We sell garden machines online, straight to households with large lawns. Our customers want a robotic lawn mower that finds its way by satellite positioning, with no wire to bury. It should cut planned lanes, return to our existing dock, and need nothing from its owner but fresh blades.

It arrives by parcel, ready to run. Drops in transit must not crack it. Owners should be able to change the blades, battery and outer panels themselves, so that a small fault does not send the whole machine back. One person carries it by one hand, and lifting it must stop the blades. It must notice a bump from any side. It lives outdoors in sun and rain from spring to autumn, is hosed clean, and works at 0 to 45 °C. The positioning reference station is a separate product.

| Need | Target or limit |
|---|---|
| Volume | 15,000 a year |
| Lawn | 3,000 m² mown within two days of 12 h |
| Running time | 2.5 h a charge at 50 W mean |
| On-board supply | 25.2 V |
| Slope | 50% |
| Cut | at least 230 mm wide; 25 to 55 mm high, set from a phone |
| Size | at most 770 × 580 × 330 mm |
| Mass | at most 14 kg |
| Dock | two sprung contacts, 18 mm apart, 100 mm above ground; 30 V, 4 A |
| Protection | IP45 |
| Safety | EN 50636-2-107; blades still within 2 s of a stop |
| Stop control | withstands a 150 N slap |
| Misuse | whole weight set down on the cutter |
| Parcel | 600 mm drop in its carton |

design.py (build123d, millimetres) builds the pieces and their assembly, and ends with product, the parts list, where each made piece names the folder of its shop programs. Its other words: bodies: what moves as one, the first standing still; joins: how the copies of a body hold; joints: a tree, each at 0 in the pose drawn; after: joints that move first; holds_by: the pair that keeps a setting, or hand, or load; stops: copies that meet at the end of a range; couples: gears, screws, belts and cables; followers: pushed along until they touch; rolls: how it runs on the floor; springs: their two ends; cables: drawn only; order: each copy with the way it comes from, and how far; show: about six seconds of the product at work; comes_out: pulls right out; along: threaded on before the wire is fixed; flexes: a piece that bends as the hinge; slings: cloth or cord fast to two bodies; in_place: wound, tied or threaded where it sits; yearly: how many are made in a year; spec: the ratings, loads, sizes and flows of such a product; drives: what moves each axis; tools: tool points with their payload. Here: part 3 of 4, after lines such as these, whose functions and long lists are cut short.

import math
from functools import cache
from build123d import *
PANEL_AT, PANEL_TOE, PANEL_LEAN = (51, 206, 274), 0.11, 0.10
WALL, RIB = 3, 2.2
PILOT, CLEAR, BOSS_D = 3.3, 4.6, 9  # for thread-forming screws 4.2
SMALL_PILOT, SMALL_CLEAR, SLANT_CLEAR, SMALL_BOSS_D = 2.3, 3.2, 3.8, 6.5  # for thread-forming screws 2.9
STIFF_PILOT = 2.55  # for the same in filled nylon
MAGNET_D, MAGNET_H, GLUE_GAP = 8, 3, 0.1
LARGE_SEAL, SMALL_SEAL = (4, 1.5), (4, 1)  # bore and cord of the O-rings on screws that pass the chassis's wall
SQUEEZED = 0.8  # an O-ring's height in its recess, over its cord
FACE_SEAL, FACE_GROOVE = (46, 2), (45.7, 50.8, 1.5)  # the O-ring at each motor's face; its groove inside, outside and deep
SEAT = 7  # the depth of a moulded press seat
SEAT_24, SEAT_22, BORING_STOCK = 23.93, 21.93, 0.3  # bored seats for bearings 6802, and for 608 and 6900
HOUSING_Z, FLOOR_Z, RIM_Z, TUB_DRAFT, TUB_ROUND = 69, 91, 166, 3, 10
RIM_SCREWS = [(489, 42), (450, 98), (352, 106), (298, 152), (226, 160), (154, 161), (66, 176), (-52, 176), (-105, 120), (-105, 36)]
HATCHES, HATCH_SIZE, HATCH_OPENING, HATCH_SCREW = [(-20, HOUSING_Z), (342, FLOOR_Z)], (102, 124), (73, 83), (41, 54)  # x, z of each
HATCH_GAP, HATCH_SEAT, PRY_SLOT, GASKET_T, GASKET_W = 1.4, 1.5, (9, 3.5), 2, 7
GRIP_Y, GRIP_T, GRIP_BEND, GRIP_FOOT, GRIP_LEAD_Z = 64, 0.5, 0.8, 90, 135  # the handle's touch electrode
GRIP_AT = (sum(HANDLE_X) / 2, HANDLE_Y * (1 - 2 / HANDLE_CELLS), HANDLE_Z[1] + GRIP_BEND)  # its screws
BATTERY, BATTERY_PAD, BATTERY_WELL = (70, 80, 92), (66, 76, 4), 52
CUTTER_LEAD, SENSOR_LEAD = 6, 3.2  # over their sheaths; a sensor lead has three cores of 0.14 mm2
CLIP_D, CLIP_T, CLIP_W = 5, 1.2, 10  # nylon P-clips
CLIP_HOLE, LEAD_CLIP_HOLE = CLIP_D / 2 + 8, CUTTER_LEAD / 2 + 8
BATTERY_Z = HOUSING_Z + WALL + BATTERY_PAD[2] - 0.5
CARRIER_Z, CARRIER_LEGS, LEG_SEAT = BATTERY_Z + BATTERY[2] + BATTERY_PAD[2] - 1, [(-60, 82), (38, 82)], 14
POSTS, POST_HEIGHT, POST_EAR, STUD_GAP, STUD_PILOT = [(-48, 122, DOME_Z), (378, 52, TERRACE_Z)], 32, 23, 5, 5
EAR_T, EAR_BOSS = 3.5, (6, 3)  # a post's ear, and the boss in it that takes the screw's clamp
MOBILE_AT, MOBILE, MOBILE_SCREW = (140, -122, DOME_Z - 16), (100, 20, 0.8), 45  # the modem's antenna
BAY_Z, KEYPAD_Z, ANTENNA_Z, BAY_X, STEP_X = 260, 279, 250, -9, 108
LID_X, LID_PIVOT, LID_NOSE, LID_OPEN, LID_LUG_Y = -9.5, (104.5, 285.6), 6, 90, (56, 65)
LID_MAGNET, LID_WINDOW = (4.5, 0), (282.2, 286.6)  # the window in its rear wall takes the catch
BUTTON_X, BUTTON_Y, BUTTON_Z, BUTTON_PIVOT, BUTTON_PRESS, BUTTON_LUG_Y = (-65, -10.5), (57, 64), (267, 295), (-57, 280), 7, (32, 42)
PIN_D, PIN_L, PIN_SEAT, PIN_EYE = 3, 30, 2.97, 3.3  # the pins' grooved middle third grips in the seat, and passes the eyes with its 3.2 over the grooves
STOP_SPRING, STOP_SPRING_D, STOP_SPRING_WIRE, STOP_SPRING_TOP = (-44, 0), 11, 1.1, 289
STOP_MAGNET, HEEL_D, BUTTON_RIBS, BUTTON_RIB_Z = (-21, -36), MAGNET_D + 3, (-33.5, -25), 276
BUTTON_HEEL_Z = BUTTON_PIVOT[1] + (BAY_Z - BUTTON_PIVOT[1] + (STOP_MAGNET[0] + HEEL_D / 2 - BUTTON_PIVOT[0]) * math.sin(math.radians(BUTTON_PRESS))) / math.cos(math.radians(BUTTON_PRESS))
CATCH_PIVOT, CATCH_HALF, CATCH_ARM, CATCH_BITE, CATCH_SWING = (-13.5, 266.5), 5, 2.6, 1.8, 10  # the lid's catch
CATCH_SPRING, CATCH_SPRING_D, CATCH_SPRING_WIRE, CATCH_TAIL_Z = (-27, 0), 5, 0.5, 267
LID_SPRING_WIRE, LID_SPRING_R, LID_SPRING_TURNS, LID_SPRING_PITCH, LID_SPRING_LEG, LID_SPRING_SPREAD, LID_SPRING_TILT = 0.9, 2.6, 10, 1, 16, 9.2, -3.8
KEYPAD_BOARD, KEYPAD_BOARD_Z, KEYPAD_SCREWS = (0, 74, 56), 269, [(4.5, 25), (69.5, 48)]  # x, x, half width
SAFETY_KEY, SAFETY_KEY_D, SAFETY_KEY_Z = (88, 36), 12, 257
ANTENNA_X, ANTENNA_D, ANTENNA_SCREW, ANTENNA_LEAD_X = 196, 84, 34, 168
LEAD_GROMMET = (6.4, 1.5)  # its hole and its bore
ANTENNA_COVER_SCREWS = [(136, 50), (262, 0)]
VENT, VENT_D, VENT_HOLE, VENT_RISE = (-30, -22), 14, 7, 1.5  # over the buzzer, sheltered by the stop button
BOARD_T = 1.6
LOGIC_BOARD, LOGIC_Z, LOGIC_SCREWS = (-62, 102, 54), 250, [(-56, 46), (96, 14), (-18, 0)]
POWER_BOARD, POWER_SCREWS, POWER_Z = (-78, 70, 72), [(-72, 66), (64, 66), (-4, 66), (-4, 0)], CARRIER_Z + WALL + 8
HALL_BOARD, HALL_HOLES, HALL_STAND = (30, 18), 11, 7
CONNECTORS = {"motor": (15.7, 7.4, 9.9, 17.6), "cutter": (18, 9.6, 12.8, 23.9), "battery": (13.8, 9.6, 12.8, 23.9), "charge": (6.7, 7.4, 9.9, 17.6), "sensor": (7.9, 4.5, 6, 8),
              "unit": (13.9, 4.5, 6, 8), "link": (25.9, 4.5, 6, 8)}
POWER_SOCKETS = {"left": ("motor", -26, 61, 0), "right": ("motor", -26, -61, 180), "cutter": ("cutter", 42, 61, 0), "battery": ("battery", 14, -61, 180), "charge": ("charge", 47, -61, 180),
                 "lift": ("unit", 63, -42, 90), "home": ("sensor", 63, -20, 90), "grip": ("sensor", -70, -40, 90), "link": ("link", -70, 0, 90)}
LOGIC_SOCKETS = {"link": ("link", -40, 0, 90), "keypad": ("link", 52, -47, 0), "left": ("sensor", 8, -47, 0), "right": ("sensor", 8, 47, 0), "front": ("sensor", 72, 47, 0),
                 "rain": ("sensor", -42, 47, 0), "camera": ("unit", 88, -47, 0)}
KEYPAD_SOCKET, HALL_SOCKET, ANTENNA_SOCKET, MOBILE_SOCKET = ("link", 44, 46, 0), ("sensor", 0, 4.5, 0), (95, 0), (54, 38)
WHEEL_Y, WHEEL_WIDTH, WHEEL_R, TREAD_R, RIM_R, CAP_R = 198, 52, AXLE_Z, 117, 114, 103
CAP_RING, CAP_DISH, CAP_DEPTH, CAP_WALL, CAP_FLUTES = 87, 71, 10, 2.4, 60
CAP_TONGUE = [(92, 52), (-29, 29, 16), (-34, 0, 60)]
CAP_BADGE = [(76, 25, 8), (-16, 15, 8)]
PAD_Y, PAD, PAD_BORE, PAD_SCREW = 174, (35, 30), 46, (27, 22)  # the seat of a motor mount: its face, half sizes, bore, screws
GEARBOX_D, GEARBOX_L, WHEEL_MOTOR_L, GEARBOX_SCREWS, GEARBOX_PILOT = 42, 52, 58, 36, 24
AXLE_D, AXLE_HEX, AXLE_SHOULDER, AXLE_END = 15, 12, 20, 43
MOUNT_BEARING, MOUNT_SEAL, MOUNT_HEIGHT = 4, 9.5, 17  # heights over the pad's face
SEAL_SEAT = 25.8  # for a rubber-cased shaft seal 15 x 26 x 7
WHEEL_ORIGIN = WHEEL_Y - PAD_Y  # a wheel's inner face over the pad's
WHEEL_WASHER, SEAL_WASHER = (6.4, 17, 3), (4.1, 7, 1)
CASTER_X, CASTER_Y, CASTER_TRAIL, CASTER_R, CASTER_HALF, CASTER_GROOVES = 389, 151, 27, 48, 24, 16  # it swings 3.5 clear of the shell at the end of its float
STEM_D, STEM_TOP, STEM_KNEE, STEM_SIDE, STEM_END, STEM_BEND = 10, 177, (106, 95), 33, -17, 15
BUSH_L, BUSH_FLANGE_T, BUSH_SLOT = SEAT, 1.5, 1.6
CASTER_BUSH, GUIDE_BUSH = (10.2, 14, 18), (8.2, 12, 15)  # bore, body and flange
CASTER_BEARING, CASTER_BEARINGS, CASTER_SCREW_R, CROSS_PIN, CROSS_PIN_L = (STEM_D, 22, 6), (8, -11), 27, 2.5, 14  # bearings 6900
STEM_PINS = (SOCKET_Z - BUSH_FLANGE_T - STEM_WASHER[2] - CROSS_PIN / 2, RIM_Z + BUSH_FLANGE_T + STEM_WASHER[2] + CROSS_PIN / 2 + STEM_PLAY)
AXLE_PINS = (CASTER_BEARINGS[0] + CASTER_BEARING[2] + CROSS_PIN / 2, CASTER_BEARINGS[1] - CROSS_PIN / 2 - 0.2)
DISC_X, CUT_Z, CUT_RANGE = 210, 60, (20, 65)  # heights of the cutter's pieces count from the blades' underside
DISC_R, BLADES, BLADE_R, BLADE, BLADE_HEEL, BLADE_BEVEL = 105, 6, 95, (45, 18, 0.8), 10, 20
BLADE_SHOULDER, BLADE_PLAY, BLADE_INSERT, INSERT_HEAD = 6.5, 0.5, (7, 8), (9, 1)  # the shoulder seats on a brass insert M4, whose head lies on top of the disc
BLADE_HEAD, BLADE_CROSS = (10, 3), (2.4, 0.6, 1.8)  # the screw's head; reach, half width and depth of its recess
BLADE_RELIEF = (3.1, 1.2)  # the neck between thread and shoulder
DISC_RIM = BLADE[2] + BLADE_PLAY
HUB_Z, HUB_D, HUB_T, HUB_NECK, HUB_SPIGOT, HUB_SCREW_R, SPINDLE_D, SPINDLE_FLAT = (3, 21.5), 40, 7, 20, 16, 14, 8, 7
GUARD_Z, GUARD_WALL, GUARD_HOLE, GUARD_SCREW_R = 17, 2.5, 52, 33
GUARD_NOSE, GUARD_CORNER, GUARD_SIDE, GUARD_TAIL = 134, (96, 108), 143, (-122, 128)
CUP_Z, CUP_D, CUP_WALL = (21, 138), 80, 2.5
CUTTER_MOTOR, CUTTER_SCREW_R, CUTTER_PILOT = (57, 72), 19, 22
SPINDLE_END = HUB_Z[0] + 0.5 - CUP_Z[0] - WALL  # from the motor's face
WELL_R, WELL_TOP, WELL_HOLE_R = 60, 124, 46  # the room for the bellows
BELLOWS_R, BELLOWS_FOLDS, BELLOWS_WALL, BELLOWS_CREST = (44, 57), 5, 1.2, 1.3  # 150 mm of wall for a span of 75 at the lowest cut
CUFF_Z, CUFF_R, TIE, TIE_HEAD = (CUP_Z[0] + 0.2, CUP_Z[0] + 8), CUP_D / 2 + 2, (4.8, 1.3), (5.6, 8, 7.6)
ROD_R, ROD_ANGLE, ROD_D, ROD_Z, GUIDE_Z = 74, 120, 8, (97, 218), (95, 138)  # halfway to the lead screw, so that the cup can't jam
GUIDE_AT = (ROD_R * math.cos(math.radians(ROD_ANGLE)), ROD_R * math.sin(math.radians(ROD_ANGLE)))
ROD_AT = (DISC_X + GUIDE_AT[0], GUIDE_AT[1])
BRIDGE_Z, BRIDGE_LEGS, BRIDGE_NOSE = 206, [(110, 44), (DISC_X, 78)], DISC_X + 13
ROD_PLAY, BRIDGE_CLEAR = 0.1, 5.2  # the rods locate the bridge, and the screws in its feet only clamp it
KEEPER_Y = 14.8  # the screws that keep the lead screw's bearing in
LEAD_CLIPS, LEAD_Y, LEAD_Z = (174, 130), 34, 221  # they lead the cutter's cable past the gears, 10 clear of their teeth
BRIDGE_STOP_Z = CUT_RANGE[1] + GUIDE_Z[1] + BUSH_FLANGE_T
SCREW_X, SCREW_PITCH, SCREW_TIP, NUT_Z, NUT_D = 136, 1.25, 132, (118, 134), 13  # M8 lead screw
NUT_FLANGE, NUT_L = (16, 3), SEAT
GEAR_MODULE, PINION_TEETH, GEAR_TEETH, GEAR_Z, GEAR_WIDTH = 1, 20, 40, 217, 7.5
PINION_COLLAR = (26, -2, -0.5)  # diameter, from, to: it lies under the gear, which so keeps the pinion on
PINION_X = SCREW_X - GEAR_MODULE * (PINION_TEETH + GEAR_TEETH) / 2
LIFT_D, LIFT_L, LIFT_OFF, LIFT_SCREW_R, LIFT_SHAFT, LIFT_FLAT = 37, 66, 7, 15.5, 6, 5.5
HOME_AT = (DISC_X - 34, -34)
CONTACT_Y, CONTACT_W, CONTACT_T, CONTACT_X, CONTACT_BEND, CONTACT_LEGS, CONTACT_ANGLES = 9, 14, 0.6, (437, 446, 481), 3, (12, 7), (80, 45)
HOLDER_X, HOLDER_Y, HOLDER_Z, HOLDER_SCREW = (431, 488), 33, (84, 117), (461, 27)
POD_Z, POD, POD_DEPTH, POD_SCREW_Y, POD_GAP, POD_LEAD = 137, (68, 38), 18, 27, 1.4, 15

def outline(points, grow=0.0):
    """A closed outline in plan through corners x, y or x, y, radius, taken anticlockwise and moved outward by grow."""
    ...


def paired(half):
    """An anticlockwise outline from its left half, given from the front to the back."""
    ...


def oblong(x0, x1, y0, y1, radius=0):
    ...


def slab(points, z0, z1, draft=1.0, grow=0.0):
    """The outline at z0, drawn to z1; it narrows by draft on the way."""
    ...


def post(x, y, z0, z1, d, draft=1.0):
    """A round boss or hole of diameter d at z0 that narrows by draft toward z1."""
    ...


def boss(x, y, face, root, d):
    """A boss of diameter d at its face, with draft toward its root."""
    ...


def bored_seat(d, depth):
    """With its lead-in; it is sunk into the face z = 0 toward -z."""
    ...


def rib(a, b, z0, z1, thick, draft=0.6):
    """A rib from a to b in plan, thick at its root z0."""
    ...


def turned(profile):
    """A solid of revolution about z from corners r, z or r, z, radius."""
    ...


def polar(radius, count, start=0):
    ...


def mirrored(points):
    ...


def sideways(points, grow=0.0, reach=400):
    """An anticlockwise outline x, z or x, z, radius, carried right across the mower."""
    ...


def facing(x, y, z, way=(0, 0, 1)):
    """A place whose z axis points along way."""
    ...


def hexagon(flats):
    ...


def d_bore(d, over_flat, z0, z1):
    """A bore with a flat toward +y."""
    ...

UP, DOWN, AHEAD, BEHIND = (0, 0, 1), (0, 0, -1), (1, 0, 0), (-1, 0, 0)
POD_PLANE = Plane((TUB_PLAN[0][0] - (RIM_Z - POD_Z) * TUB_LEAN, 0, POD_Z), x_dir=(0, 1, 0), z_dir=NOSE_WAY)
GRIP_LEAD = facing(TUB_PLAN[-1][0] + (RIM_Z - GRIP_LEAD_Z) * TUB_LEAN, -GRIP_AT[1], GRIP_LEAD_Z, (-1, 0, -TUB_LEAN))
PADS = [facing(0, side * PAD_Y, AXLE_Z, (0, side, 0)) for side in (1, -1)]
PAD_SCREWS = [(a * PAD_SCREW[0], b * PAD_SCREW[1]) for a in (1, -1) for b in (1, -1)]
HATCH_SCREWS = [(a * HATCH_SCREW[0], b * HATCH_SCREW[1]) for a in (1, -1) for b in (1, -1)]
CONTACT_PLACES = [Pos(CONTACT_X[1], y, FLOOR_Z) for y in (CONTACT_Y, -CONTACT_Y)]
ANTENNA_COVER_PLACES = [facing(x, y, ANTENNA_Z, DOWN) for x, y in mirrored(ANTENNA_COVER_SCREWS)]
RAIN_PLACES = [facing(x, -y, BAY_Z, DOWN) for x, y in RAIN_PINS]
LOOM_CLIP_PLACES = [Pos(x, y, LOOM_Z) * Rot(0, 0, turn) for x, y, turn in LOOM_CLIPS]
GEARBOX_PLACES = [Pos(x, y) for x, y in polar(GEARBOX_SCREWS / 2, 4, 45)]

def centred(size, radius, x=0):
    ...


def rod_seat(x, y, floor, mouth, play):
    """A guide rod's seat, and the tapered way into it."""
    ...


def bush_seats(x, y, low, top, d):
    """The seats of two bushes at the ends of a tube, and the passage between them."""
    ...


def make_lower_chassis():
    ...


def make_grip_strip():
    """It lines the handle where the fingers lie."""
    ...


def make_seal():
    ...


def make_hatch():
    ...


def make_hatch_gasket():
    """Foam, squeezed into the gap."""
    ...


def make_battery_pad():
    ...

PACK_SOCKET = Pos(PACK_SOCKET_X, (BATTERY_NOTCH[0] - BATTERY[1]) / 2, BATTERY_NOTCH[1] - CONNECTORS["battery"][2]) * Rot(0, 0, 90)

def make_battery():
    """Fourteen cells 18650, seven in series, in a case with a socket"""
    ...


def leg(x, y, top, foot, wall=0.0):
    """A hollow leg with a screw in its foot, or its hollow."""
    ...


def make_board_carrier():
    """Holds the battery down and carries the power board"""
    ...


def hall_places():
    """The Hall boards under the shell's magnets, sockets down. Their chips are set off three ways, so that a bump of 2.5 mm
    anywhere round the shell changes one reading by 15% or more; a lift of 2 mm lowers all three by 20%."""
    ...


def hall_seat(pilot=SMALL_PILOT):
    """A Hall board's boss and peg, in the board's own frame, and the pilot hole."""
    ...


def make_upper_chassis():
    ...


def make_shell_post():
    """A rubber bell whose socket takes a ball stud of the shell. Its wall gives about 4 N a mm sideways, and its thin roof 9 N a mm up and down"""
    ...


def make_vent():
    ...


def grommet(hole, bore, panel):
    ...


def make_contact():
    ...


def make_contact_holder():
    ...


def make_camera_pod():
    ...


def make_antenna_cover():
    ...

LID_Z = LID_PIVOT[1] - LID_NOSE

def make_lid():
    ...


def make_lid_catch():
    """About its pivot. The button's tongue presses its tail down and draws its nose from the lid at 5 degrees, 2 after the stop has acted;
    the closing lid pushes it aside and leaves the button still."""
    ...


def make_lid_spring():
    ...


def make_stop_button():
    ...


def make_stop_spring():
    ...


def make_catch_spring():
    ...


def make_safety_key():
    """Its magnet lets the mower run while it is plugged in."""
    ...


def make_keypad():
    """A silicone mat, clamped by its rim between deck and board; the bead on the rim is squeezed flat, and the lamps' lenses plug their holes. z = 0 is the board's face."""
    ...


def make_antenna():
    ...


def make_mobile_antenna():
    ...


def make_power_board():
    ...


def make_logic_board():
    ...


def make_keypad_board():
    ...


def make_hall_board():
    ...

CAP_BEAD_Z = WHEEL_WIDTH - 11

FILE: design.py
def cap_crown(wall=0.0):
    return turned([(0, -20), (CAP_RING + 8, -20), (CAP_RING + 8, 0.25 - wall), (CAP_RING + wall / 4, 1.5 - wall), (45, 4 - wall), (0, 4.6 - wall)])


def cap_body(wall=0.0):
    """z = 0 is the wheel's outer face."""
    r, low = CAP_R - wall, CAP_BEAD_Z - WHEEL_WIDTH - 3
    dish = turned([(0, low - wall), (r + 0.05, low - wall), (r - 0.2, -1 - wall * 0.8), (CAP_RING + wall / 4, 1.5 - wall), (CAP_DISH + wall / 4, 1.5 - CAP_DEPTH - wall),
                   (24, -2.5 - wall), (0, -2.5 - wall)])
    tongue = slab(paired(CAP_TONGUE), low + 1, 6, 14, 3 - wall) & cap_crown(wall)
    return dish.fuse(tongue)


@cache
def make_wheel_cap():
    bead = CAP_BEAD_Z - WHEEL_WIDTH
    slope = math.degrees(math.atan2(CAP_DEPTH - 4, CAP_DISH - 24))
    flute = Pos(CAP_DISH - 3, 0, 1.5 - CAP_DEPTH + 3 * math.tan(math.radians(slope))) * Rot(0, slope, 0) * rib((-42, 0), (0, 0), 0.2, -0.7, 2, 35)
    tongue = slab(paired(CAP_TONGUE), -14, 6, 14, 3.6)
    with BuildPart() as cap:
        add(cap_body())
        add(turned([(CAP_R - 1, bead - 2.4), (CAP_R, bead - 2.4), (CAP_R + 0.75, bead - 0.8), (CAP_R + 0.75, bead + 1.3), (CAP_R - 1, bead + 1.55)]))
        add((slab(paired(CAP_BADGE), 0, 7, 10, 3.8) - slab(paired(CAP_BADGE), 0, 7, -10, 0.1)) & Pos(0, 0, 1.2) * cap_crown())
        add(cap_body(CAP_WALL), mode=Mode.SUBTRACT)
        add([Rot(0, 0, 360 * k / CAP_FLUTES) * flute - tongue for k in range(CAP_FLUTES) if 42 < 360 * k / CAP_FLUTES < 318], mode=Mode.SUBTRACT)
        groove = slab(paired(CAP_BADGE), 6, 0, 10, 0.5) - slab(paired(CAP_BADGE), 6, 0, -10, -4.5)
        add(groove - Pos(0, 0, -1) * cap_crown(), mode=Mode.SUBTRACT)
    return cap.part


def make_motor_mount():
    """z = 0 bears on the chassis."""
    size = (2 * PAD[0], 2 * PAD[1])
    with BuildPart() as mount:
        add(slab(centred(size, 8), 0, 12, 2))
        add(slab(centred(size, 8), 13, WALL, 1, -2.8), mode=Mode.SUBTRACT)
        add([post(0, 0, 0, MOUNT_HEIGHT, 31.4), post(0, 0, 0, -4, FACE_GROOVE[0]) - post(0, 0, 0, -4, GEARBOX_D + 0.3, -1)])
        add([rib(a, b, 1, 11, 2.2) for a, b in (((14, 0), (PAD[0] - 1.5, 0)), ((-14, 0), (1.5 - PAD[0], 0)), ((0, 14), (0, PAD[1] - 1.5)), ((0, -14), (0, 1.5 - PAD[1])))])
        add([Pos(0, 0, MOUNT_HEIGHT) * bored_seat(SEAL_SEAT, MOUNT_HEIGHT - MOUNT_SEAL), post(0, 0, MOUNT_SEAL, MOUNT_BEARING, SEAT_24, 0), post(0, 0, MOUNT_BEARING, 2, 21.5, 3),
             post(0, 0, 0, 2, GEARBOX_PILOT + 0.1, 0),
             *(post(x, y, -1, 4, CLEAR, 0) for x, y in PAD_SCREWS),
             *(place * hole for place in GEARBOX_PLACES for hole in (post(0, 0, 0, 4, 4.3, 0), post(0, 0, WALL, MOUNT_HEIGHT + 1, SEAL_WASHER[1] + 0.3, -0.5)))], mode=Mode.SUBTRACT)
    return mount.part


def make_gearmotor():
    """Three planetary stages 150:1 on a brushless motor with Hall sensors"""
    r, back = GEARBOX_D / 2, -GEARBOX_L - WHEEL_MOTOR_L
    with BuildPart() as motor:
        add(turned([(0, back), (r - 3, back), (r - 0.5, back + 2), (r - 0.5, -GEARBOX_L - 5), (r, -GEARBOX_L - 5), (r, -GEARBOX_L), (r - 0.4, -GEARBOX_L), (r - 0.4, -12), (r, -12), (r, 0),
                    (GEARBOX_PILOT / 2, 0), (GEARBOX_PILOT / 2, 1.8), (8.8, 1.8), (8.8, -14), (0, -14)]))
        add([post(x, y, 0, -10, 4, 0) for x, y in polar(GEARBOX_SCREWS / 2, 4, 45)], mode=Mode.SUBTRACT)
    return motor.part


def make_gearmotor_shaft():
    r = AXLE_D / 2
    with BuildPart() as shaft:
        add(turned([(0, -13.9), (8.75, -13.9), (8.75, MOUNT_BEARING), (r, MOUNT_BEARING), (r, AXLE_SHOULDER - 0.3), (r - 0.3, AXLE_SHOULDER), (0, AXLE_SHOULDER)]))
        add(slab(hexagon(AXLE_HEX), AXLE_SHOULDER, AXLE_END, 0) & post(0, 0, AXLE_END, 0, AXLE_HEX, -45))
        add(post(0, 0, AXLE_END, AXLE_END - 16, 6, 0), mode=Mode.SUBTRACT)
    return shaft.part


# ---------------------------------------------------------------- casters
def stem_line(side):
    """The corners of a stem about its swivel axis; side 1 is the left one."""
    return [(0, 0, STEM_TOP), (0, 0, STEM_KNEE[0]), (0, side * STEM_SIDE, STEM_KNEE[1]), (-CASTER_TRAIL, side * STEM_SIDE, CASTER_R), (-CASTER_TRAIL, side * STEM_END, CASTER_R)]


def stem_pins(side):
    """The upper two lie across the trail, on the neutral axis of a knock at the wheel."""
    return [*(facing(0, 0, z, (0, side, 0)) for z in STEM_PINS), *(facing(-CASTER_TRAIL, side * y, CASTER_R) for y in AXLE_PINS)]


def stem(side):
    with BuildPart() as rod:
        with BuildLine():
            FilletPolyline(*stem_line(side), radius=STEM_BEND)
        with BuildSketch(Plane.XY.offset(STEM_TOP)):
            Circle(STEM_D / 2)
        sweep()
        chamfer([e for f in rod.faces().filter_by(GeomType.PLANE) for e in f.edges()], 0.5)
        with Locations(*stem_pins(side)):
            Cylinder(CROSS_PIN / 2, 2 * STEM_D, mode=Mode.SUBTRACT)
    return rod.part


def make_left_stem():
    return stem(1)


def make_right_stem():
    return stem(-1)


def caster_half(wall=0.0):
    """Half a caster wheel from its middle plane up, or the room in it."""
    r, h = CASTER_R - wall, CASTER_HALF - wall
    with BuildPart() as half:
        add(turned([(0, -wall), (r, -wall), (r - 0.4, h / 2, 60), (r - 2.6, h, 7 - wall), (0, h)]))
        if not wall:
            groove = Solid.make_loft([Pos(0, 0, z) * outline(oblong(r - deep, r + 2, -wide, wide)) for z, deep, wide in ((-1, 0.9, 0.7), (h / 2, 1.3, 0.9), (h, 3.3, 1.1))], ruled=True)
            with PolarLocations(0, CASTER_GROOVES, 180 / CASTER_GROOVES):
                add(groove, mode=Mode.SUBTRACT)
    return half.part


def make_caster_wheel():
    """The half toward the stem, which holds both bearings."""
    (outer, inner), wide = CASTER_BEARINGS, CASTER_BEARING[2]
    screws = polar(CASTER_SCREW_R, 3, 90)
    with BuildPart() as wheel:
        add(caster_half())
        add(caster_half(2.8), mode=Mode.SUBTRACT)
        add([boss(0, 0, inner, CASTER_HALF - 1, 26.4), *(boss(x, y, 0, CASTER_HALF - 1, SMALL_BOSS_D) for x, y in screws)])
        add([rib(a, b, CASTER_HALF - 1.5, 2, 2) & caster_half(1.4) for a, b in zip(polar(12, 3, 30), polar(CASTER_R, 3, 30))])
        add([facing(0, 0, inner, DOWN) * bored_seat(SEAT_22, wide), post(0, 0, inner + wide, outer, 20), Pos(0, 0, outer + wide + 0.8) * bored_seat(SEAT_22, wide + 0.8),
             post(0, 0, outer + wide + 0.8, CASTER_HALF + 1, SEAT_22 + 0.8, -1),
             *(post(x, y, 0, CASTER_HALF - 3, SMALL_PILOT, 0.5) for x, y in screws)], mode=Mode.SUBTRACT)
    return wheel.part


def make_caster_cover():
    screws = polar(CASTER_SCREW_R, 3, -90)
    with BuildPart() as cover:
        add(caster_half())
        add(caster_half(2.8), mode=Mode.SUBTRACT)
        add([*(boss(x, y, 0, CASTER_HALF - 1, 10.6) for x, y in screws), boss(0, 0, 8, CASTER_HALF - 1, 31) - post(0, 0, 8, CASTER_HALF, 27, 0.7)])
        add([*(post(x, y, 2.5, CASTER_HALF + 1, 6.4, -1) for x, y in screws), *(post(x, y, -1, 3, SMALL_CLEAR, 0) for x, y in screws),
             post(0, 0, CASTER_HALF, CASTER_HALF - 0.6, 22, 20) - post(0, 0, CASTER_HALF, CASTER_HALF - 0.6, 19, -20)], mode=Mode.SUBTRACT)
    return cover.part


def bush_slot():
    """Drawn out across the mower, toward the other rod."""
    r = GUIDE_BUSH[0] / 2
    return oblong(-r, r, -r - BUSH_SLOT / 2, r + BUSH_SLOT / 2, r - 0.1)


def bush(size, slotted=False):
    """z = 0 is the flange's seat; the body is knurled, and is pressed in hot."""
    bore, r, flange, end = size[0] / 2, size[1] / 2 + 0.04, size[2] / 2, 0.5 - BUSH_L
    with BuildPart() as part:
        add(turned([(bore + 0.3, end), (r - 0.6, end), (r, end + 0.6), (r, 0), (flange, 0), (flange, BUSH_FLANGE_T), (bore, BUSH_FLANGE_T), (bore, end + 0.3)]))
        if slotted:
            add(slab(bush_slot(), end, BUSH_FLANGE_T, 0), mode=Mode.SUBTRACT)
    return part.part


def make_caster_bush():
    return bush(CASTER_BUSH)


def make_guide_bush():
    return bush(GUIDE_BUSH)


def make_slot_bush():
    """On the second rod, so that the rods' spacing may differ from the cup's by 0.9"""
    return bush(GUIDE_BUSH, True)


# ---------------------------------------------------------------- cutter; z = 0 is the blades' underside
def disc_line(shift):
    """The disc's underside in section, raised by shift."""
    s = shift / 3
    return [(HUB_SPIGOT / 2 + 0.05, HUB_Z[0] + shift), (22 + 1.8 * s, HUB_Z[0] + shift), (26 + 1.4 * s, shift - 1.5), (31, shift - 1.5), (85 + s, 4.5 + shift), (88.5 + s, DISC_RIM + shift),
            (DISC_R - s / 10, DISC_RIM + shift)]


def make_disc():
    blades, top = polar(BLADE_R, BLADES), DISC_RIM + WALL
    with BuildPart() as disc:
        add(turned(disc_line(0) + disc_line(WALL)[::-1]))
        add([post(x, y, top - 1, DISC_RIM + BLADE_INSERT[1], BLADE_INSERT[0] + 6, 2) for x, y in blades])
        add([rib(a, b, HUB_Z[0] + 1, 0, 2, 2) for a, b in zip(polar(10, 4), polar(27, 4))])
        add([post(x, y, 0, DISC_RIM + BLADE_INSERT[1], BLADE_INSERT[0], 0) for x, y in blades], mode=Mode.SUBTRACT)
        add([post(x, y, 0, 10, 4.5, 0) for x, y in polar(HUB_SCREW_R, 4, 45)], mode=Mode.SUBTRACT)
    return disc.part


def make_disc_hub():
    low, top = HUB_Z
    face, r, spigot, neck = low + WALL, HUB_D / 2, HUB_SPIGOT / 2 - 0.05, HUB_NECK / 2
    with BuildPart() as hub:
        add(turned([(0, low), (spigot - 0.4, low), (spigot, low + 0.4), (spigot, face), (r - 0.4, face), (r, face + 0.4), (r, face + HUB_T - 0.4), (r - 0.4, face + HUB_T),
                    (neck, face + HUB_T), (neck, top - 0.4), (neck - 0.4, top), (0, top)]))
        add([d_bore(SPINDLE_D, SPINDLE_FLAT, 0, top + 1), *(post(x, y, 0, top, 4, 0) for x, y in polar(HUB_SCREW_R, 4, 45))], mode=Mode.SUBTRACT)
    return hub.part


def make_blade():
    length, width, thick = BLADE
    bevel = (thick - 0.1) / math.tan(math.radians(BLADE_BEVEL))
    with BuildPart() as blade:
        with BuildSketch(Plane.YZ.offset(-BLADE_HEEL)):
            Polygon((-width / 2, 0), (width / 2, 0), (width / 2, 0.1), (width / 2 - bevel, thick), (bevel - width / 2, thick), (-width / 2, 0.1), align=None)
        extrude(amount=length)
        Cylinder(BLADE_SHOULDER / 2 + 0.15, 4, mode=Mode.SUBTRACT)
    return blade.part


def blade_screw_line():
    r, neck, start, tip = BLADE_SHOULDER / 2, BLADE_RELIEF[0] / 2, DISC_RIM + BLADE_RELIEF[1], DISC_RIM + BLADE_INSERT[1]
    head, high = BLADE_HEAD[0] / 2, BLADE_HEAD[1]
    return [(0, -high), (head - 1.4, -high), (head, 1.4 - high), (head, 0), (r, 0), (r, DISC_RIM), (neck, DISC_RIM), (neck, start), (2, start), (2, tip - 0.4), (1.6, tip), (0, tip)]


def cross_recess():
    reach, half, _ = BLADE_CROSS
    return [(x * c - y * s, x * s + y * c) for c, s in ((1, 0), (0, 1), (-1, 0), (0, -1)) for x, y in ((reach, -half), (reach, half), (half, half))]


def make_blade_screw():
    with BuildPart() as screw:
        add(turned(blade_screw_line()))
        add(slab(cross_recess(), -BLADE_HEAD[1], BLADE_CROSS[2] - BLADE_HEAD[1], 0), mode=Mode.SUBTRACT)
    return screw.part


def guard_edge(grow, z, tail=0.0):
    (cx, cy), (tx, ty) = GUARD_CORNER, GUARD_TAIL
    corner, heel = (Vector(cx + grow * 0.66, cy + grow * 0.85, z), Vector(tx - tail, ty + grow - tail / 4, z))
    far_corner, far_heel = (Vector(p.X, -p.Y, z) for p in (corner, heel))
    return Wire([Edge.make_three_point_arc(far_corner, (GUARD_NOSE + grow, 0, z), corner), Edge.make_three_point_arc(corner, (-12, GUARD_SIDE + grow, z), heel),
                 Edge.make_line(heel, far_heel), Edge.make_three_point_arc(far_heel, (-12, -GUARD_SIDE - grow, z), far_corner)])


def guard_body(wall=0.0):
    top = GUARD_Z + GUARD_WALL - wall
    levels = [(-2 - wall, 1 - wall), (top - 7 + wall * 0.7, -wall), (top - 2 + wall * 0.2, -2 - wall * 0.8), (top, -7 - wall / 3)]
    return Solid.make_loft([guard_edge(grow, z, 4 * wall + grow / 20) for z, grow in levels], ruled=True)


def under_guard(rise=0.0):
    """The guard's front lip is short, so that grass reaches the blades."""
    x = GUARD_CORNER[0]
    return sideways([(-200, -30), (200, -30), (200, 9 + rise), (x + 2 - rise, 9 + rise), (x - 4 - rise, rise - 1), (-200, rise - 1)])


def make_guard():
    top, screws = GUARD_Z + GUARD_WALL, polar(GUARD_SCREW_R, 4)
    with BuildPart() as guard:
        add(guard_body())
        add(Solid.make_loft([guard_edge(4.5, -2, -0.5), guard_edge(4.3, 1.5, -0.5)], ruled=True))
        add([guard_body(GUARD_WALL), under_guard()], mode=Mode.SUBTRACT)
        add(post(0, 0, top - 1, CUP_Z[0], 73, 2))
        ribs = [rib(a, b, top - 1, top + 2.5, 2) for a, b in zip(polar(35, 12, 15), polar(112, 12, 15))]
        add([each - post(0, 0, CUP_Z[0] - 0.3, top + 3, 2 * CUFF_R + 4, -60) for each in ribs])
        add([post(0, 0, 0, 30, GUARD_HOLE, 0.5), *(post(x, y, 0, 30, CLEAR, 0) for x, y in screws)], mode=Mode.SUBTRACT)
    return guard.part


def cup_body(wall=0.0):
    return post(0, 0, CUP_Z[0] + wall * WALL / CUP_WALL, CUP_Z[1] + wall, CUP_D - 2 * wall, -1)


NUT_AT = (SCREW_X - DISC_X, 0)
HOME_MAGNET = (HOME_AT[0] - DISC_X, HOME_AT[1])


def make_cutter_cup():
    """Carries the cutter motor, and slides on the rods"""
    (low, top), guides = CUP_Z, mirrored([GUIDE_AT])
    ear = [(8, 40), (GUIDE_AT[0] + 8, GUIDE_AT[1] + 12, 10), (GUIDE_AT[0] - 12, GUIDE_AT[1] + 10, 10), (NUT_AT[0] - 13, 9, 10)]
    with BuildPart() as cup:
        add([cup_body(), slab(paired(ear), top, top - WALL), post(0, 0, top, top - WALL, CUP_D + 12)])

        # tubes for the bushes and the nut, and their ribs
        add([*(post(x, y, top, GUIDE_Z[0], GUIDE_BUSH[1] + 6, 0.6) for x, y in guides), post(*NUT_AT, top, NUT_Z[0], NUT_D + 6.5)])
        add([Rot(0, 0, angle) * rib((38, y), (ROD_R - 5, y), top - 1, top - 19, WALL) for angle in (ROD_ANGLE, 180, -ROD_ANGLE) for y in (5, -5)])

        # the motor's room, round the bosses for the guard's screws
        bosses = [Rot(0, 0, 90 * k) * slab(oblong(GUARD_SCREW_R - 4.2, CUP_D, -4, 4, 3.8), low, low + 12) for k in range(4)]
        add(cup_body(CUP_WALL).cut(*bosses), mode=Mode.SUBTRACT)

        # the groove for the motor's O-ring, and holes for motor, guard, nut, magnet and bushes
        add(Pos(0, 0, low + WALL - FACE_GROOVE[2]) * ring(*FACE_GROOVE), mode=Mode.SUBTRACT)
        holes = [post(0, 0, low - 1, low + 5, CUTTER_PILOT + 0.1, 0), *(post(x, y, low - 1, low + 4, 4.5, 0) for x, y in polar(CUTTER_SCREW_R, 4, 45))]
        holes += [post(x, y, low, low + 10, PILOT, 0.5) for x, y in polar(GUARD_SCREW_R, 4)]
        holes += [post(*NUT_AT, NUT_Z[0] - 8, NUT_Z[0] + SEAT, NUT_D, 0), post(*NUT_AT, NUT_Z[0] + SEAT, NUT_Z[1], NUT_D - 0.6), post(*NUT_AT, NUT_Z[1], top + 1, 9)]
        holes += [post(*HOME_MAGNET, top + 1, top - 2, MAGNET_D + GLUE_GAP, 0)]
        add(holes, mode=Mode.SUBTRACT)
        for x, y in guides:
            add(bush_seats(x, y, *GUIDE_Z, GUIDE_BUSH[1]), mode=Mode.SUBTRACT)
    return cup.part


def make_cutter_motor():
    """z = 0 is its face"""
    r, length = CUTTER_MOTOR[0] / 2, CUTTER_MOTOR[1]
    with BuildPart() as motor:
        add(turned([(5.55, -1.8), (CUTTER_PILOT / 2, -1.8), (CUTTER_PILOT / 2, 0), (r, 0), (r, 10), (r - 0.5, 10), (r - 0.5, length - 10), (r, length - 10), (r, length - 2, 2),
                    (12, length - 2), (11, length), (0, length), (0, length - 6), (5.55, length - 6)]))
        add([post(x, y, 0, 9, 4, 0) for x, y in polar(CUTTER_SCREW_R, 4, 45)], mode=Mode.SUBTRACT)
    return motor.part


def make_cutter_shaft():
    shoulder, end = HUB_Z[1] - CUP_Z[0] - WALL, SPINDLE_END
    with BuildPart() as shaft:
        add([post(0, 0, shoulder, CUTTER_MOTOR[1] - 6.1, 11, 0), d_bore(SPINDLE_D - 0.04, SPINDLE_FLAT - 0.05, end, shoulder)])
        add(post(0, 0, end, end + 13, 5, 0), mode=Mode.SUBTRACT)
    return shaft.part


def bellows_line(side):
    """One face of the bellows in section, upward: 1 the outer, -1 the inner."""
    low, high, shift, corners = CUFF_Z[1], WELL_TOP - CUT_Z - 2.4, side * BELLOWS_WALL / 2, []
    step = (high - low) / (2 * BELLOWS_FOLDS)
    for k in range(2 * BELLOWS_FOLDS + 1):
        r, half = BELLOWS_R[k % 2] + shift, BELLOWS_CREST + (shift if k % 2 else -shift)
        corners += [(r, low + k * step + way * half, half) for way in (-1, 1)]
    return corners[2:-2]


def make_bellows():
    """A tie clamps its cuff on the cup, and its neck snaps into the chassis and grips it on three faces"""
    (foot, cuff), neck, hole, grip, bore = CUFF_Z, WELL_TOP - CUT_Z, WELL_HOLE_R, 0.4, CUP_D / 2 - 0.3
    root, seat = cuff + BELLOWS_CREST, neck - 2.4 - BELLOWS_CREST
    with BuildPart() as bellows:
        add(turned([(bore, foot), (CUFF_R + 0.8, foot), (CUFF_R + 0.8, foot + 1), (CUFF_R, foot + 1.3), (CUFF_R, root - BELLOWS_WALL / 2, 0.7), *bellows_line(1),
                    (hole - 0.6, seat + BELLOWS_WALL / 2, 0.6), (hole - 0.6, neck - 1.6), (hole + 2.5, neck - 1.4), (hole + 2.5, neck + grip), (hole + grip, neck + grip),
                    (hole + grip, neck + WALL - grip), (hole + 2, neck + WALL - grip), (hole - 0.5, neck + WALL + 2.2),
                    (hole - 2.4, neck + WALL + 2.2), (hole - 2.4, seat - BELLOWS_WALL / 2, 1.8), *bellows_line(-1)[::-1], (bore + 0.9, root + BELLOWS_WALL / 2), (bore, cuff - 1)]))
    return bellows.part


# ---------------------------------------------------------------- the lift
LIFT_SCREWS = [(PINION_X - LIFT_OFF + x, y) for x, y in polar(LIFT_SCREW_R, 3, 60)]
HOME_PLACE = facing(*HOME_AT, BRIDGE_Z + WALL + HALL_STAND)
LEAD_CLIP_PLACES = [Pos(x, LEAD_Y, LEAD_Z) * Rot(0, 0, 90) for x in LEAD_CLIPS]


def make_lift_bridge():
    top, legs, foot, rods = BRIDGE_Z + WALL, mirrored(BRIDGE_LEGS), FLOOR_Z + LEG_SEAT, mirrored([ROD_AT])
    side, keepers = BRIDGE_LEGS[1][1] + 13, mirrored([(SCREW_X, KEEPER_Y)])
    plan = paired([(BRIDGE_NOSE, side, 12), (DISC_X - 14, side, 12), (98, 56, 12), (76, 16, 10)])
    seat, pilot = hall_seat(STIFF_PILOT)
    with BuildPart() as bridge:
        add(slab(plan, BRIDGE_Z, top + 5))
        add(slab(plan, top + 6, top, 1, -RIB), mode=Mode.SUBTRACT)

        # legs, and bosses for the rods, the lead screw's bearing, the clips and the home sensor
        bosses = [leg(x, y, top, foot) for x, y in legs]
        bosses += [post(x, y, BRIDGE_Z, z, ROD_D + 6) for x, y in rods for z in (BRIDGE_STOP_Z, ROD_Z[1] + 2)]
        bosses += [post(SCREW_X, 0, BRIDGE_Z, z, 27) for z in (BRIDGE_Z - 2, BRIDGE_Z + 7)]
        bosses += [post(x, y, BRIDGE_Z, z, SMALL_BOSS_D + 0.5) for x, y in keepers for z in (BRIDGE_Z - 2, BRIDGE_Z + 7)]
        bosses += [place * boss(LEAD_CLIP_HOLE, 0, 0, BRIDGE_Z - LEAD_Z, BOSS_D) for place in LEAD_CLIP_PLACES]
        add(bosses + [HOME_PLACE * shape for shape in seat])

        # their hollows, the slot for the circlip, the motor's holes, and a window for the cutter's lead
        holes = [hole for x, y in legs for hole in (leg(x, y, top + 4, foot, 2.5), post(x, y, foot - 1, foot + 5, BRIDGE_CLEAR, 0))]
        holes += rod_seat(*rods[0], ROD_Z[1], BRIDGE_STOP_Z, ROD_PLAY)
        holes += [Pos(SCREW_X, 0, BRIDGE_Z + 7) * bored_seat(SEAT_22, 7), *(post(x, y, BRIDGE_Z + 7, BRIDGE_Z - 3, STIFF_PILOT, 0.5) for x, y in keepers)]
        holes += [HOME_PLACE * pilot, *(place * post(LEAD_CLIP_HOLE, 0, 0, -12, PILOT, 0.5) for place in LEAD_CLIP_PLACES)]
        holes += [slab(oblong(SCREW_X - 8.5, SCREW_X + 24, -8.5, 8.5, 8), BRIDGE_Z, BRIDGE_Z - 3, -1)]
        holes += [post(PINION_X, 0, BRIDGE_Z - 1, top + 1, 12.3, 0), *(post(x, y, BRIDGE_Z - 1, top + 1, 3.4, 0) for x, y in LIFT_SCREWS)]
        holes += [slab(oblong(DISC_X - 20, DISC_X + 4, -16, 46, 8), BRIDGE_Z - 1, top + 1)]
        add(holes, mode=Mode.SUBTRACT)

        # the second rod's seat and the tapered way into it are slotted as its bushes are, so that the rods' spacing may differ from the bridge's by 0.9
        step = ROD_Z[1] - SEAT
        for end, play, draft in ((ROD_Z[1], ROD_PLAY, 0), (BRIDGE_STOP_Z, 2 * ROD_PLAY, -0.6)):
            with BuildSketch(Plane.XY.offset(step)):
                with Locations(rods[1]):
                    SlotCenterToCenter(BUSH_SLOT, ROD_D + play, rotation=90)
            extrude(amount=end - step, taper=draft, mode=Mode.SUBTRACT)
    return bridge.part


def make_guide_rod():
    with BuildPart() as rod:
        Cylinder(ROD_D / 2, ROD_Z[1] - ROD_Z[0], align=(Align.CENTER, Align.CENTER, Align.MIN))
        chamfer(rod.edges().filter_by(GeomType.CIRCLE), 0.5)
    return rod.part


SCREW_GROOVE = (-1.1, -0.1, 7)  # from, to, diameter: for the clip under the bearing
SCREW_THREAD_TOP, SCREW_JOURNAL = -3.5, 7.99


def lead_screw_line(r=4.0, journal=SCREW_JOURNAL / 2):
    """z = 0 is the underside of its bearing; r is the radius of the threaded part."""
    tip, head = SCREW_TIP - BRIDGE_Z, GEAR_Z - BRIDGE_Z + GEAR_WIDTH
    return [(0, tip), (r - 0.6, tip), (r, tip + 0.6), (r, SCREW_THREAD_TOP), (journal, SCREW_THREAD_TOP + 2), (journal, 7), (6, 7), (6, 9), (4, 9), (4, head - 0.5), (3.5, head), (0, head)]


def make_lead_screw():
    with BuildPart() as screw:
        add(turned(lead_screw_line()))
        add(post(0, 0, *SCREW_GROOVE[:2], 10, 0) - post(0, 0, -2, 1, SCREW_GROOVE[2], 0), mode=Mode.SUBTRACT)
    return screw.part


def make_lift_nut():
    """z = 0 is the flange's seat; the body is knurled."""
    r, (flange, thick) = NUT_D / 2 + 0.04, NUT_FLANGE
    with BuildPart() as nut:
        add(turned([(4, -thick), (flange / 2, -thick), (flange / 2, 0), (r, 0), (r, NUT_L - 0.6), (r - 0.6, NUT_L), (4, NUT_L)]))
    return nut.part


def gear_outline(teeth):
    """Involute teeth of 20 degrees, thinned by 0.1 module for backlash; one tooth stands on +x."""
    pitch = GEAR_MODULE * teeth / 2
    base, root, tip = pitch * math.cos(math.radians(20)), pitch - 1.25 * GEAR_MODULE, pitch + GEAR_MODULE

    def half(r):
        roll = math.acos(min(base / r, 1))
        return (math.pi / 2 - 0.1) / teeth + math.tan(math.radians(20)) - math.radians(20) - math.tan(roll) + roll

    def at(r, k, side):
        return Vector(r, 0).rotate(Axis.Z, math.degrees(2 * math.pi * k / teeth + side * half(r)))

    start, edges = max(base, root + 0.2), []
    for k in range(teeth):
        rise, fall = ([at(start + (tip - start) * j / 3, k, side) for j in range(4)] for side in (-1, 1))
        edges += [Edge.make_line(at(root, k, -1), rise[0]), Edge.make_spline(rise), Edge.make_line(rise[-1], fall[-1]), Edge.make_spline(fall[::-1]),
                  Edge.make_line(fall[0], at(root, k, 1)), Edge.make_line(at(root, k, 1), at(root, k + 1, -1))]
    return Face(Wire(edges))


def make_lift_gear():
    with BuildPart() as gear:
        extrude(gear_outline(GEAR_TEETH), GEAR_WIDTH, dir=UP)
        add(boss(0, 0, -2, 1, 13.4))
        add([post(0, 0, GEAR_WIDTH, 3, 32, 2) - post(0, 0, GEAR_WIDTH, 3, 13.4, -2), post(0, 0, -3, 9, 7.92, 0)], mode=Mode.SUBTRACT)
    return gear.part


def make_lift_pinion():
    collar, low, high = PINION_COLLAR
    with BuildPart() as pinion:
        extrude(Pos(0, 0, high) * gear_outline(PINION_TEETH), GEAR_WIDTH - high, dir=UP)
        add(post(0, 0, high, low, collar))
        add([post(0, 0, GEAR_WIDTH, 1, 13.6, 2) - post(0, 0, GEAR_WIDTH, 1, 10, -2), d_bore(LIFT_SHAFT - 0.06, LIFT_FLAT - 0.04, low - 1, GEAR_WIDTH + 1)], mode=Mode.SUBTRACT)
    return pinion.part


def make_lift_motor():
    """z = 0 is its face; the shaft stands off its middle."""
    with BuildPart() as motor:
        add([post(-LIFT_OFF, 0, 0, -22, LIFT_D, 0), post(-LIFT_OFF, 0, 0, -53, 34.5, 0), post(-LIFT_OFF, 0, 0, -LIFT_L, 14, 0), post(-LIFT_OFF, 0, -55, -57, 32, 0), post(0, 0, 0, 6, 12, 0)])
        add([post(0, 0, 7, -6, LIFT_SHAFT + 0.06, 0), *(post(x - PINION_X, y, 0, -4, 3, 0) for x, y in LIFT_SCREWS)], mode=Mode.SUBTRACT)
    return motor.part


def make_lift_shaft():
    with BuildPart() as shaft:
        add([post(0, 0, -5.9, 9, LIFT_SHAFT, 0), d_bore(LIFT_SHAFT, LIFT_FLAT, 9, 21)])
    return shaft.part


# ---------------------------------------------------------------- standard parts
def ring(bore, outside, width):
    with BuildPart() as part:
        with BuildSketch():
            Circle(outside / 2)
            Circle(bore / 2, mode=Mode.SUBTRACT)
        extrude(amount=width)
    return part.part

@cache
def screw(d, length, head, high, point=0.0, drive=0):
    """A pan, button or cap screw; point is the length of a thread-forming tip, drive a hexagon socket's size or none for a cross."""
    r, tip = d / 2, (d / 10 if point else d * 0.39)
    crown = [(head / 2, high * 0.9), (head * 0.45, high)] if high >= d else [(head / 2, high * (0.15 if drive else 0.5)), (head * 0.45, high * (0.42 if drive else 0.72)), (head * 0.3, high)]
    with BuildPart() as part:
        add(turned([(0, -length), (tip, -length), (r, (point or d * 0.12) - length), (r, 0), (head / 2, 0), *crown, (0, high)]))
        add([slab(hexagon(drive), high, high * 0.4, 0)] if drive else [rib(a, (-a[0], -a[1]), high + 0.01, high * 0.5, d / 4, 8) for a in ((head / 4, 0), (0, head / 4))], mode=Mode.SUBTRACT)
    return part.part


def tapping(d, length):
    return screw(d, length, round(1.9 * d, 1), round(0.83 * d, 1), 0.8 * d)


def make_insert():
    with BuildPart() as insert:
        add([post(0, 0, 0, -BLADE_INSERT[1], BLADE_INSERT[0], 0), post(0, 0, 0, INSERT_HEAD[1], INSERT_HEAD[0], 0)])
        add(post(0, 0, INSERT_HEAD[1], -BLADE_INSERT[1], 4, 0), mode=Mode.SUBTRACT)
    return insert.part


def make_tie():
    with BuildPart() as tie:
        add(Pos(0, 0, -TIE[0] / 2) * ring(2 * CUFF_R, 2 * (CUFF_R + TIE[1]), TIE[0]))
        with Locations((CUFF_R + 1 + TIE_HEAD[0] / 2, 0, 0)):
            Box(*TIE_HEAD)
    return tie.part


def make_washer_screw():
    with BuildPart() as part:
        add([screw(3, 8, 5.6, 2.4, 2.4), post(0, 0, 0, 0.8, 10, 0)])
    return part.part


def nut(d, flats, high):
    with BuildPart() as part:
        add(slab(hexagon(flats), 0, high, 0))
        add(post(0, 0, -1, 10, d, 0), mode=Mode.SUBTRACT)
    return part.part


def pin(d, length):
    with BuildPart() as part:
        Cylinder(d / 2, length, align=(Align.CENTER, Align.CENTER, Align.MIN))
        chamfer(part.edges().filter_by(GeomType.CIRCLE), d / 10)
    return part.part


def make_cross_pin():
    with BuildPart() as part:
        Cylinder(CROSS_PIN / 2, CROSS_PIN_L)
        chamfer(part.edges().filter_by(GeomType.CIRCLE), 0.25)
        Cylinder(CROSS_PIN / 2 - 0.5, CROSS_PIN_L, mode=Mode.SUBTRACT)
        with Locations((0, -CROSS_PIN / 2, 0)):
            Box(0.3, CROSS_PIN, CROSS_PIN_L, mode=Mode.SUBTRACT)
    return part.part


def make_magnet(d=MAGNET_D):
    with BuildPart() as magnet:
        Cylinder(d / 2, MAGNET_H, align=(Align.CENTER, Align.CENTER, Align.MIN))
    return magnet.part


def make_e_clip():
    with BuildPart() as clip:
        add(ring(7, 14, 0.9))
        add(slab([(0, -2.9), (9, -4.5), (9, 4.5), (0, 2.9)], -1, 2, 0), mode=Mode.SUBTRACT)
    return clip.part


def o_ring(bore, cord):
    with BuildPart() as part:
        Torus((bore + cord) / 2, cord / 2)
    return part.part


def screw_seal(size):
    """An O-ring where it lies in its recess."""
    return Pos(0, 0, SQUEEZED * size[1] / 2) * o_ring(*size)


def make_shaft_seal():
    with BuildPart() as seal:
        add(turned([(7.5, 0), (9, 0), (9, 5.5), (11.5, 5.5), (11.5, 0), (13, 0), (13, 7), (8.2, 7), (8.2, 2), (7.5, 1.2)]))
    return seal.part


def make_terminal(screw_d=4):
    with BuildPart() as terminal:
        add([post(0, 0, 0, 0.8, screw_d + 3, 0), slab(oblong(-9, 0, -2, 2), 0, 0.8, 0), facing(-8, 0, 2.4, (-1, 0, 0)) * post(0, 0, 0, 10, 4.8, 0)])
        add(post(0, 0, -1, 2, screw_d + 0.3, 0), mode=Mode.SUBTRACT)
    return terminal.part


def make_p_clip(d, hole):
    """The cable runs along y, above the origin."""
    r = d / 2 + CLIP_T
    with BuildPart() as clip:
        with BuildSketch(Plane.XZ):
            Rectangle(hole + 5, 2 * CLIP_T, align=Align.MIN)
            with Locations((0, r)):
                Circle(r)
                Circle(d / 2, mode=Mode.SUBTRACT)
        extrude(amount=CLIP_W / 2, both=True)
        add(post(hole, 0, -1, 4, 4.4, 0), mode=Mode.SUBTRACT)
    return clip.part


def socket_room(kind, top, grow=0.0):
    """The hollow of a socket; a cut corner keys the plug."""
    x, y = (size / 2 - 0.6 for size in CONNECTORS[kind][:2])
    return slab([(x, -y), (x, y - 1), (x - 1, y), (-x, y), (-x, -y)], 2, top, 0, grow)


def socket(kind):
    length, width, high, _ = CONNECTORS[kind]
    with BuildPart() as part:
        Box(length, width, high, align=(Align.CENTER, Align.CENTER, Align.MIN))
        add(socket_room(kind, high + 1), mode=Mode.SUBTRACT)
    return part.part


def plug(kind):
    length, width, high, top = CONNECTORS[kind]
    with BuildPart() as part:
        add([socket_room(kind, high, 0.02), slab(centred((length, width), 0), high, top, 0)])
    return part.part


# ---------------------------------------------------------------- places
SIDES = (1, -1)
FLIP = Rot(180, 0, 0)
CUT = Pos(DISC_X, 0, CUT_Z)
WHEELS = [pad * Pos(0, 0, WHEEL_ORIGIN) for pad in PADS]
CASTERS = mirrored([(CASTER_X, CASTER_Y)])
CASTER_WHEELS = [facing(CASTER_X - CASTER_TRAIL, side * CASTER_Y, CASTER_R, (0, side, 0)) for side in SIDES]
BLADE_PLACES = [CUT * Rot(0, 0, 360 * k / BLADES) * Pos(BLADE_R, 0, 0) for k in range(BLADES)]
RIGHT_PANEL_PLANE = Plane((PANEL_AT[0], -PANEL_AT[1], PANEL_AT[2]), x_dir=(1, PANEL_TOE, 0), z_dir=(PANEL_TOE, -1, PANEL_LEAN))
POD_PLACE = POD_PLANE.location
CAMERA_PLACE = POD_PLACE * Pos(0, 0, POD_DEPTH - 3.5)
PINION_PLACE = Pos(PINION_X, 0, BRIDGE_Z) * Rot(0, 0, 180 / PINION_TEETH)
LID_SPRING_PLACE = facing(LID_PIVOT[0], LID_LUG_Y[0] - 12, LID_PIVOT[1], (0, 1, 0)) * Rot(0, 0, LID_SPRING_TILT)
POWER_PLACE, LOGIC_PLACE, KEYPAD_PLACE = Pos(0, 0, POWER_Z), facing(0, 0, LOGIC_Z, DOWN), Pos(0, 0, KEYPAD_BOARD_Z - BOARD_T)
HALL_PLACES = [*hall_places(), HOME_PLACE]
BATTERY_PLACE = Pos(HATCHES[0][0], 0, BATTERY_Z)
CLIP_SCREWS = [place * Pos(hole, 0, 2 * CLIP_T) for places, hole in ((LOOM_CLIP_PLACES, CLIP_HOLE), (LEAD_CLIP_PLACES, LEAD_CLIP_HOLE)) for place in places]
GRIP_LUG = Pos(GRIP_AT[0], -GRIP_AT[1], GRIP_AT[2] + GRIP_T) * Rot(0, 0, 180)
MOBILE_PLACE = facing(*MOBILE_AT, DOWN)
HINGE_PINS = [*(facing(x, side * (y + PIN_L / 3), z, (0, -side, 0)) for (x, z), (_, y) in ((LID_PIVOT, LID_LUG_Y), (BUTTON_PIVOT, BUTTON_LUG_Y)) for side in SIDES),
              facing(CATCH_PIVOT[0], PIN_L / 2, CATCH_PIVOT[1], (0, -1, 0))]
CONTACT_LUGS, RAIN_LUGS = [place * Pos(0, 0, WALL) for place in CONTACT_PLACES], [place * Pos(0, 0, WALL) * Rot(0, 0, 180) for place in RAIN_PLACES]


def on_board(place, spec, below=False):
    kind, x, y, turn = spec
    return place * Pos(x, y, 0 if below else BOARD_T) * Rot(180 * below, 0, turn)


# Every socket: its kind, its place and its board.
SOCKETS = {**{f"power {name}": (spec[0], on_board(POWER_PLACE, spec), "Power board-1") for name, spec in POWER_SOCKETS.items()},
           **{f"logic {name}": (spec[0], on_board(LOGIC_PLACE, spec), "Logic board-1") for name, spec in LOGIC_SOCKETS.items()},
           "keypad": (KEYPAD_SOCKET[0], on_board(KEYPAD_PLACE, KEYPAD_SOCKET, True), "Keypad board-1"),
           **{f"hall {k}": (HALL_SOCKET[0], on_board(place, HALL_SOCKET), f"Hall board-{k}") for k, place in enumerate(HALL_PLACES, 1)}}


def connectors(kind, part):
    shape = part(kind)
    return [place * shape for other, place, _ in SOCKETS.values() if other == kind]


def at(points, z, way=UP):
    return [facing(p[0], p[1], z, way) for p in points]


if __name__ == "__main__":
    large, long, small = tapping(4.2, 13), tapping(4.2, 16), tapping(2.9, 9.5)
    button_m4, magnet = screw(4, 10, 7.6, 2.2, drive=2.5), make_magnet()
    assembly = Compound(children=[
        Location() * make_lower_chassis(),  # Lower chassis-1
        Location() * make_upper_chassis(),  # Upper chassis-1
        Location() * make_seal(),  # Seal-1
        *[place * long for place in at(mirrored(RIM_SCREWS), RIM_Z + WALL)],  # Rim screw
        *[Pos(x, 0, z) * make_hatch() for x, z in HATCHES],  # Hatch
        *[Pos(x, 0, z + WALL) * make_hatch_gasket() for x, z in HATCHES],  # Hatch gasket
        *[facing(x + u, v, z + HATCH_SEAT, DOWN) * large for x, z in HATCHES for u, v in HATCH_SCREWS],  # Hatch screw
        BATTERY_PLACE * make_battery(),  # Battery-1
        BATTERY_PLACE * PACK_SOCKET * plug("battery"),  # Pack plug-1
        *[Pos(HATCHES[0][0], 0, z) * make_battery_pad() for z in (HOUSING_Z + WALL, CARRIER_Z - BATTERY_PAD[2])],  # Battery pad
        Location() * make_board_carrier(),  # Board carrier-1
        *[place * large for place in at(mirrored(CARRIER_LEGS), HOUSING_Z + LEG_SEAT + WALL)],  # Carrier screw
        POWER_PLACE * make_power_board(),  # Power board-1
        *[POWER_PLACE * place * small for place in at(mirrored(POWER_SCREWS), BOARD_T)],  # Power board screw
        LOGIC_PLACE * make_logic_board(),  # Logic board-1
        *[LOGIC_PLACE * place * small for place in at(mirrored(LOGIC_SCREWS), BOARD_T)],  # Logic board screw
        KEYPAD_PLACE * make_keypad_board(),  # Keypad board-1
        *[KEYPAD_PLACE * place * small for place in at(mirrored(KEYPAD_SCREWS), 0, DOWN)],  # Keypad screw
        Pos(0, 0, KEYPAD_BOARD_Z) * make_keypad(),  # Keypad-1
        *[place * make_hall_board() for place in HALL_PLACES],  # Hall board
        *[place * Pos(HALL_HOLES, 0, BOARD_T) * small for place in HALL_PLACES],  # Hall board screw
        *connectors("motor", socket),  # Motor socket
        *connectors("motor", plug),  # Motor plug
        *connectors("cutter", socket),  # Cutter socket
        *connectors("cutter", plug),  # Cutter plug
        *connectors("battery", socket),  # Battery socket
        *connectors("battery", plug),  # Battery plug
        *connectors("charge", socket),  # Charge socket
        *connectors("charge", plug),  # Charge plug
        *connectors("sensor", socket),  # Sensor socket
        *connectors("sensor", plug),  # Sensor plug
        *connectors("unit", socket),  # Unit socket
        *connectors("unit", plug),  # Unit plug
        *connectors("link", socket),  # Link socket
        *connectors("link", plug),  # Link plug
        *[place * make_p_clip(CLIP_D, CLIP_HOLE) for place in LOOM_CLIP_PLACES],  # Cable clip
        *[place * make_p_clip(CUTTER_LEAD, LEAD_CLIP_HOLE) for place in LEAD_CLIP_PLACES],  # Lead clip
        *[place * large for place in CLIP_SCREWS],  # Clip screw
        Pos(GRIP_AT[0], 0, GRIP_AT[2]) * make_grip_strip(),  # Grip strip-1
        GRIP_LUG * make_terminal(3),  # Grip terminal-1
        *[place * small for place in (Pos(*GRIP_AT) * Pos(0, 0, GRIP_T), GRIP_LUG * Pos(0, 0, 0.8))],  # Grip screw
        MOBILE_PLACE * make_mobile_antenna(),  # Mobile antenna-1
        *[MOBILE_PLACE * Pos(side * MOBILE_SCREW, 0, MOBILE[2]) * small for side in SIDES],  # Mobile antenna screw
        Pos(ANTENNA_X, 0, ANTENNA_Z + 8) * make_antenna(),  # Antenna-1
        *[place * small for place in at(mirrored([(ANTENNA_X, ANTENNA_SCREW)]), ANTENNA_Z + 8 + BOARD_T)],  # Antenna screw
        Location() * make_antenna_cover(),  # Antenna cover-1
        *[place * screw_seal(LARGE_SEAL) for place in ANTENNA_COVER_PLACES],  # Cover O-ring
        *[place * grommet(*LEAD_GROMMET, WALL) for place in (Pos(ANTENNA_LEAD_X, 0, ANTENNA_Z), GRIP_LEAD)],  # Lead grommet
        *[place * screw_seal(SMALL_SEAL) for place in RAIN_PLACES],  # Electrode O-ring
        *[place * large for place in at(mirrored(ANTENNA_COVER_SCREWS), ANTENNA_Z - WALL, DOWN)],  # Antenna cover screw
        *[place * FLIP * screw(4, 8, 8, 3.1) for place in RAIN_PLACES],  # Rain electrode
        *[place * make_terminal() for place in RAIN_LUGS],  # Electrode terminal
        *[place * Pos(0, 0, 0.8) * nut(4, 7, 3.2) for place in RAIN_LUGS],  # Electrode nut
        Pos(*VENT, BAY_Z + VENT_RISE) * make_vent(),  # Vent membrane-1
        Location() * make_lid(),  # Lid-1
        LID_SPRING_PLACE * make_lid_spring(),  # Lid spring-1
        Location() * make_stop_button(),  # Stop button-1
        Pos(*STOP_SPRING, BAY_Z) * make_stop_spring(),  # Stop spring-1
        Pos(CATCH_PIVOT[0], 0, CATCH_PIVOT[1]) * make_lid_catch(),  # Lid catch-1
        Pos(*CATCH_SPRING, BAY_Z) * make_catch_spring(),  # Catch spring-1
        *[place * pin(PIN_D, PIN_L) for place in HINGE_PINS],  # Hinge pin
        Pos(*LID_MAGNET, LID_Z + 0.5) * magnet,  # Lid magnet-1
        Pos(*SAFETY_KEY, SAFETY_KEY_Z) * make_safety_key(),  # Safety key-1
        Pos(*STOP_MAGNET, BUTTON_HEEL_Z + 0.5) * magnet,  # Stop magnet-1
        Pos(*SAFETY_KEY, SAFETY_KEY_Z + 0.5) * magnet,  # Key magnet-1
        *[Pos(*p) * make_shell_post() for p in mirrored(POSTS)],  # Shell post
        *[Pos(x + side * POST_EAR, y, z + EAR_BOSS[1]) * make_washer_screw() for x, y, z in mirrored(POSTS) for side in SIDES],  # Post screw
        # nose
        *[place * make_contact() for place in CONTACT_PLACES],  # Charging contact
        *[place * screw_seal(LARGE_SEAL) for place in CONTACT_PLACES],  # Contact O-ring
        *[facing(CONTACT_X[1], side * CONTACT_Y, FLOOR_Z - CONTACT_T, DOWN) * screw(4, 10, 8, 3.1) for side in SIDES],  # Contact screw
        *[place * make_terminal() for place in CONTACT_LUGS],  # Contact terminal
        *[place * Pos(0, 0, 0.8) * ring(4.3, 9, 0.5) for place in CONTACT_LUGS],  # Spring washer
        *[place * Pos(0, 0, 1.3) * nut(4, 7, 3.2) for place in CONTACT_LUGS],  # Contact nut
        Location() * make_contact_holder(),  # Contact holder-1
        *[place * long for place in at(mirrored([HOLDER_SCREW]), HOLDER_Z[0], DOWN)],  # Holder screw
        POD_PLACE * make_camera_pod(),  # Camera pod-1
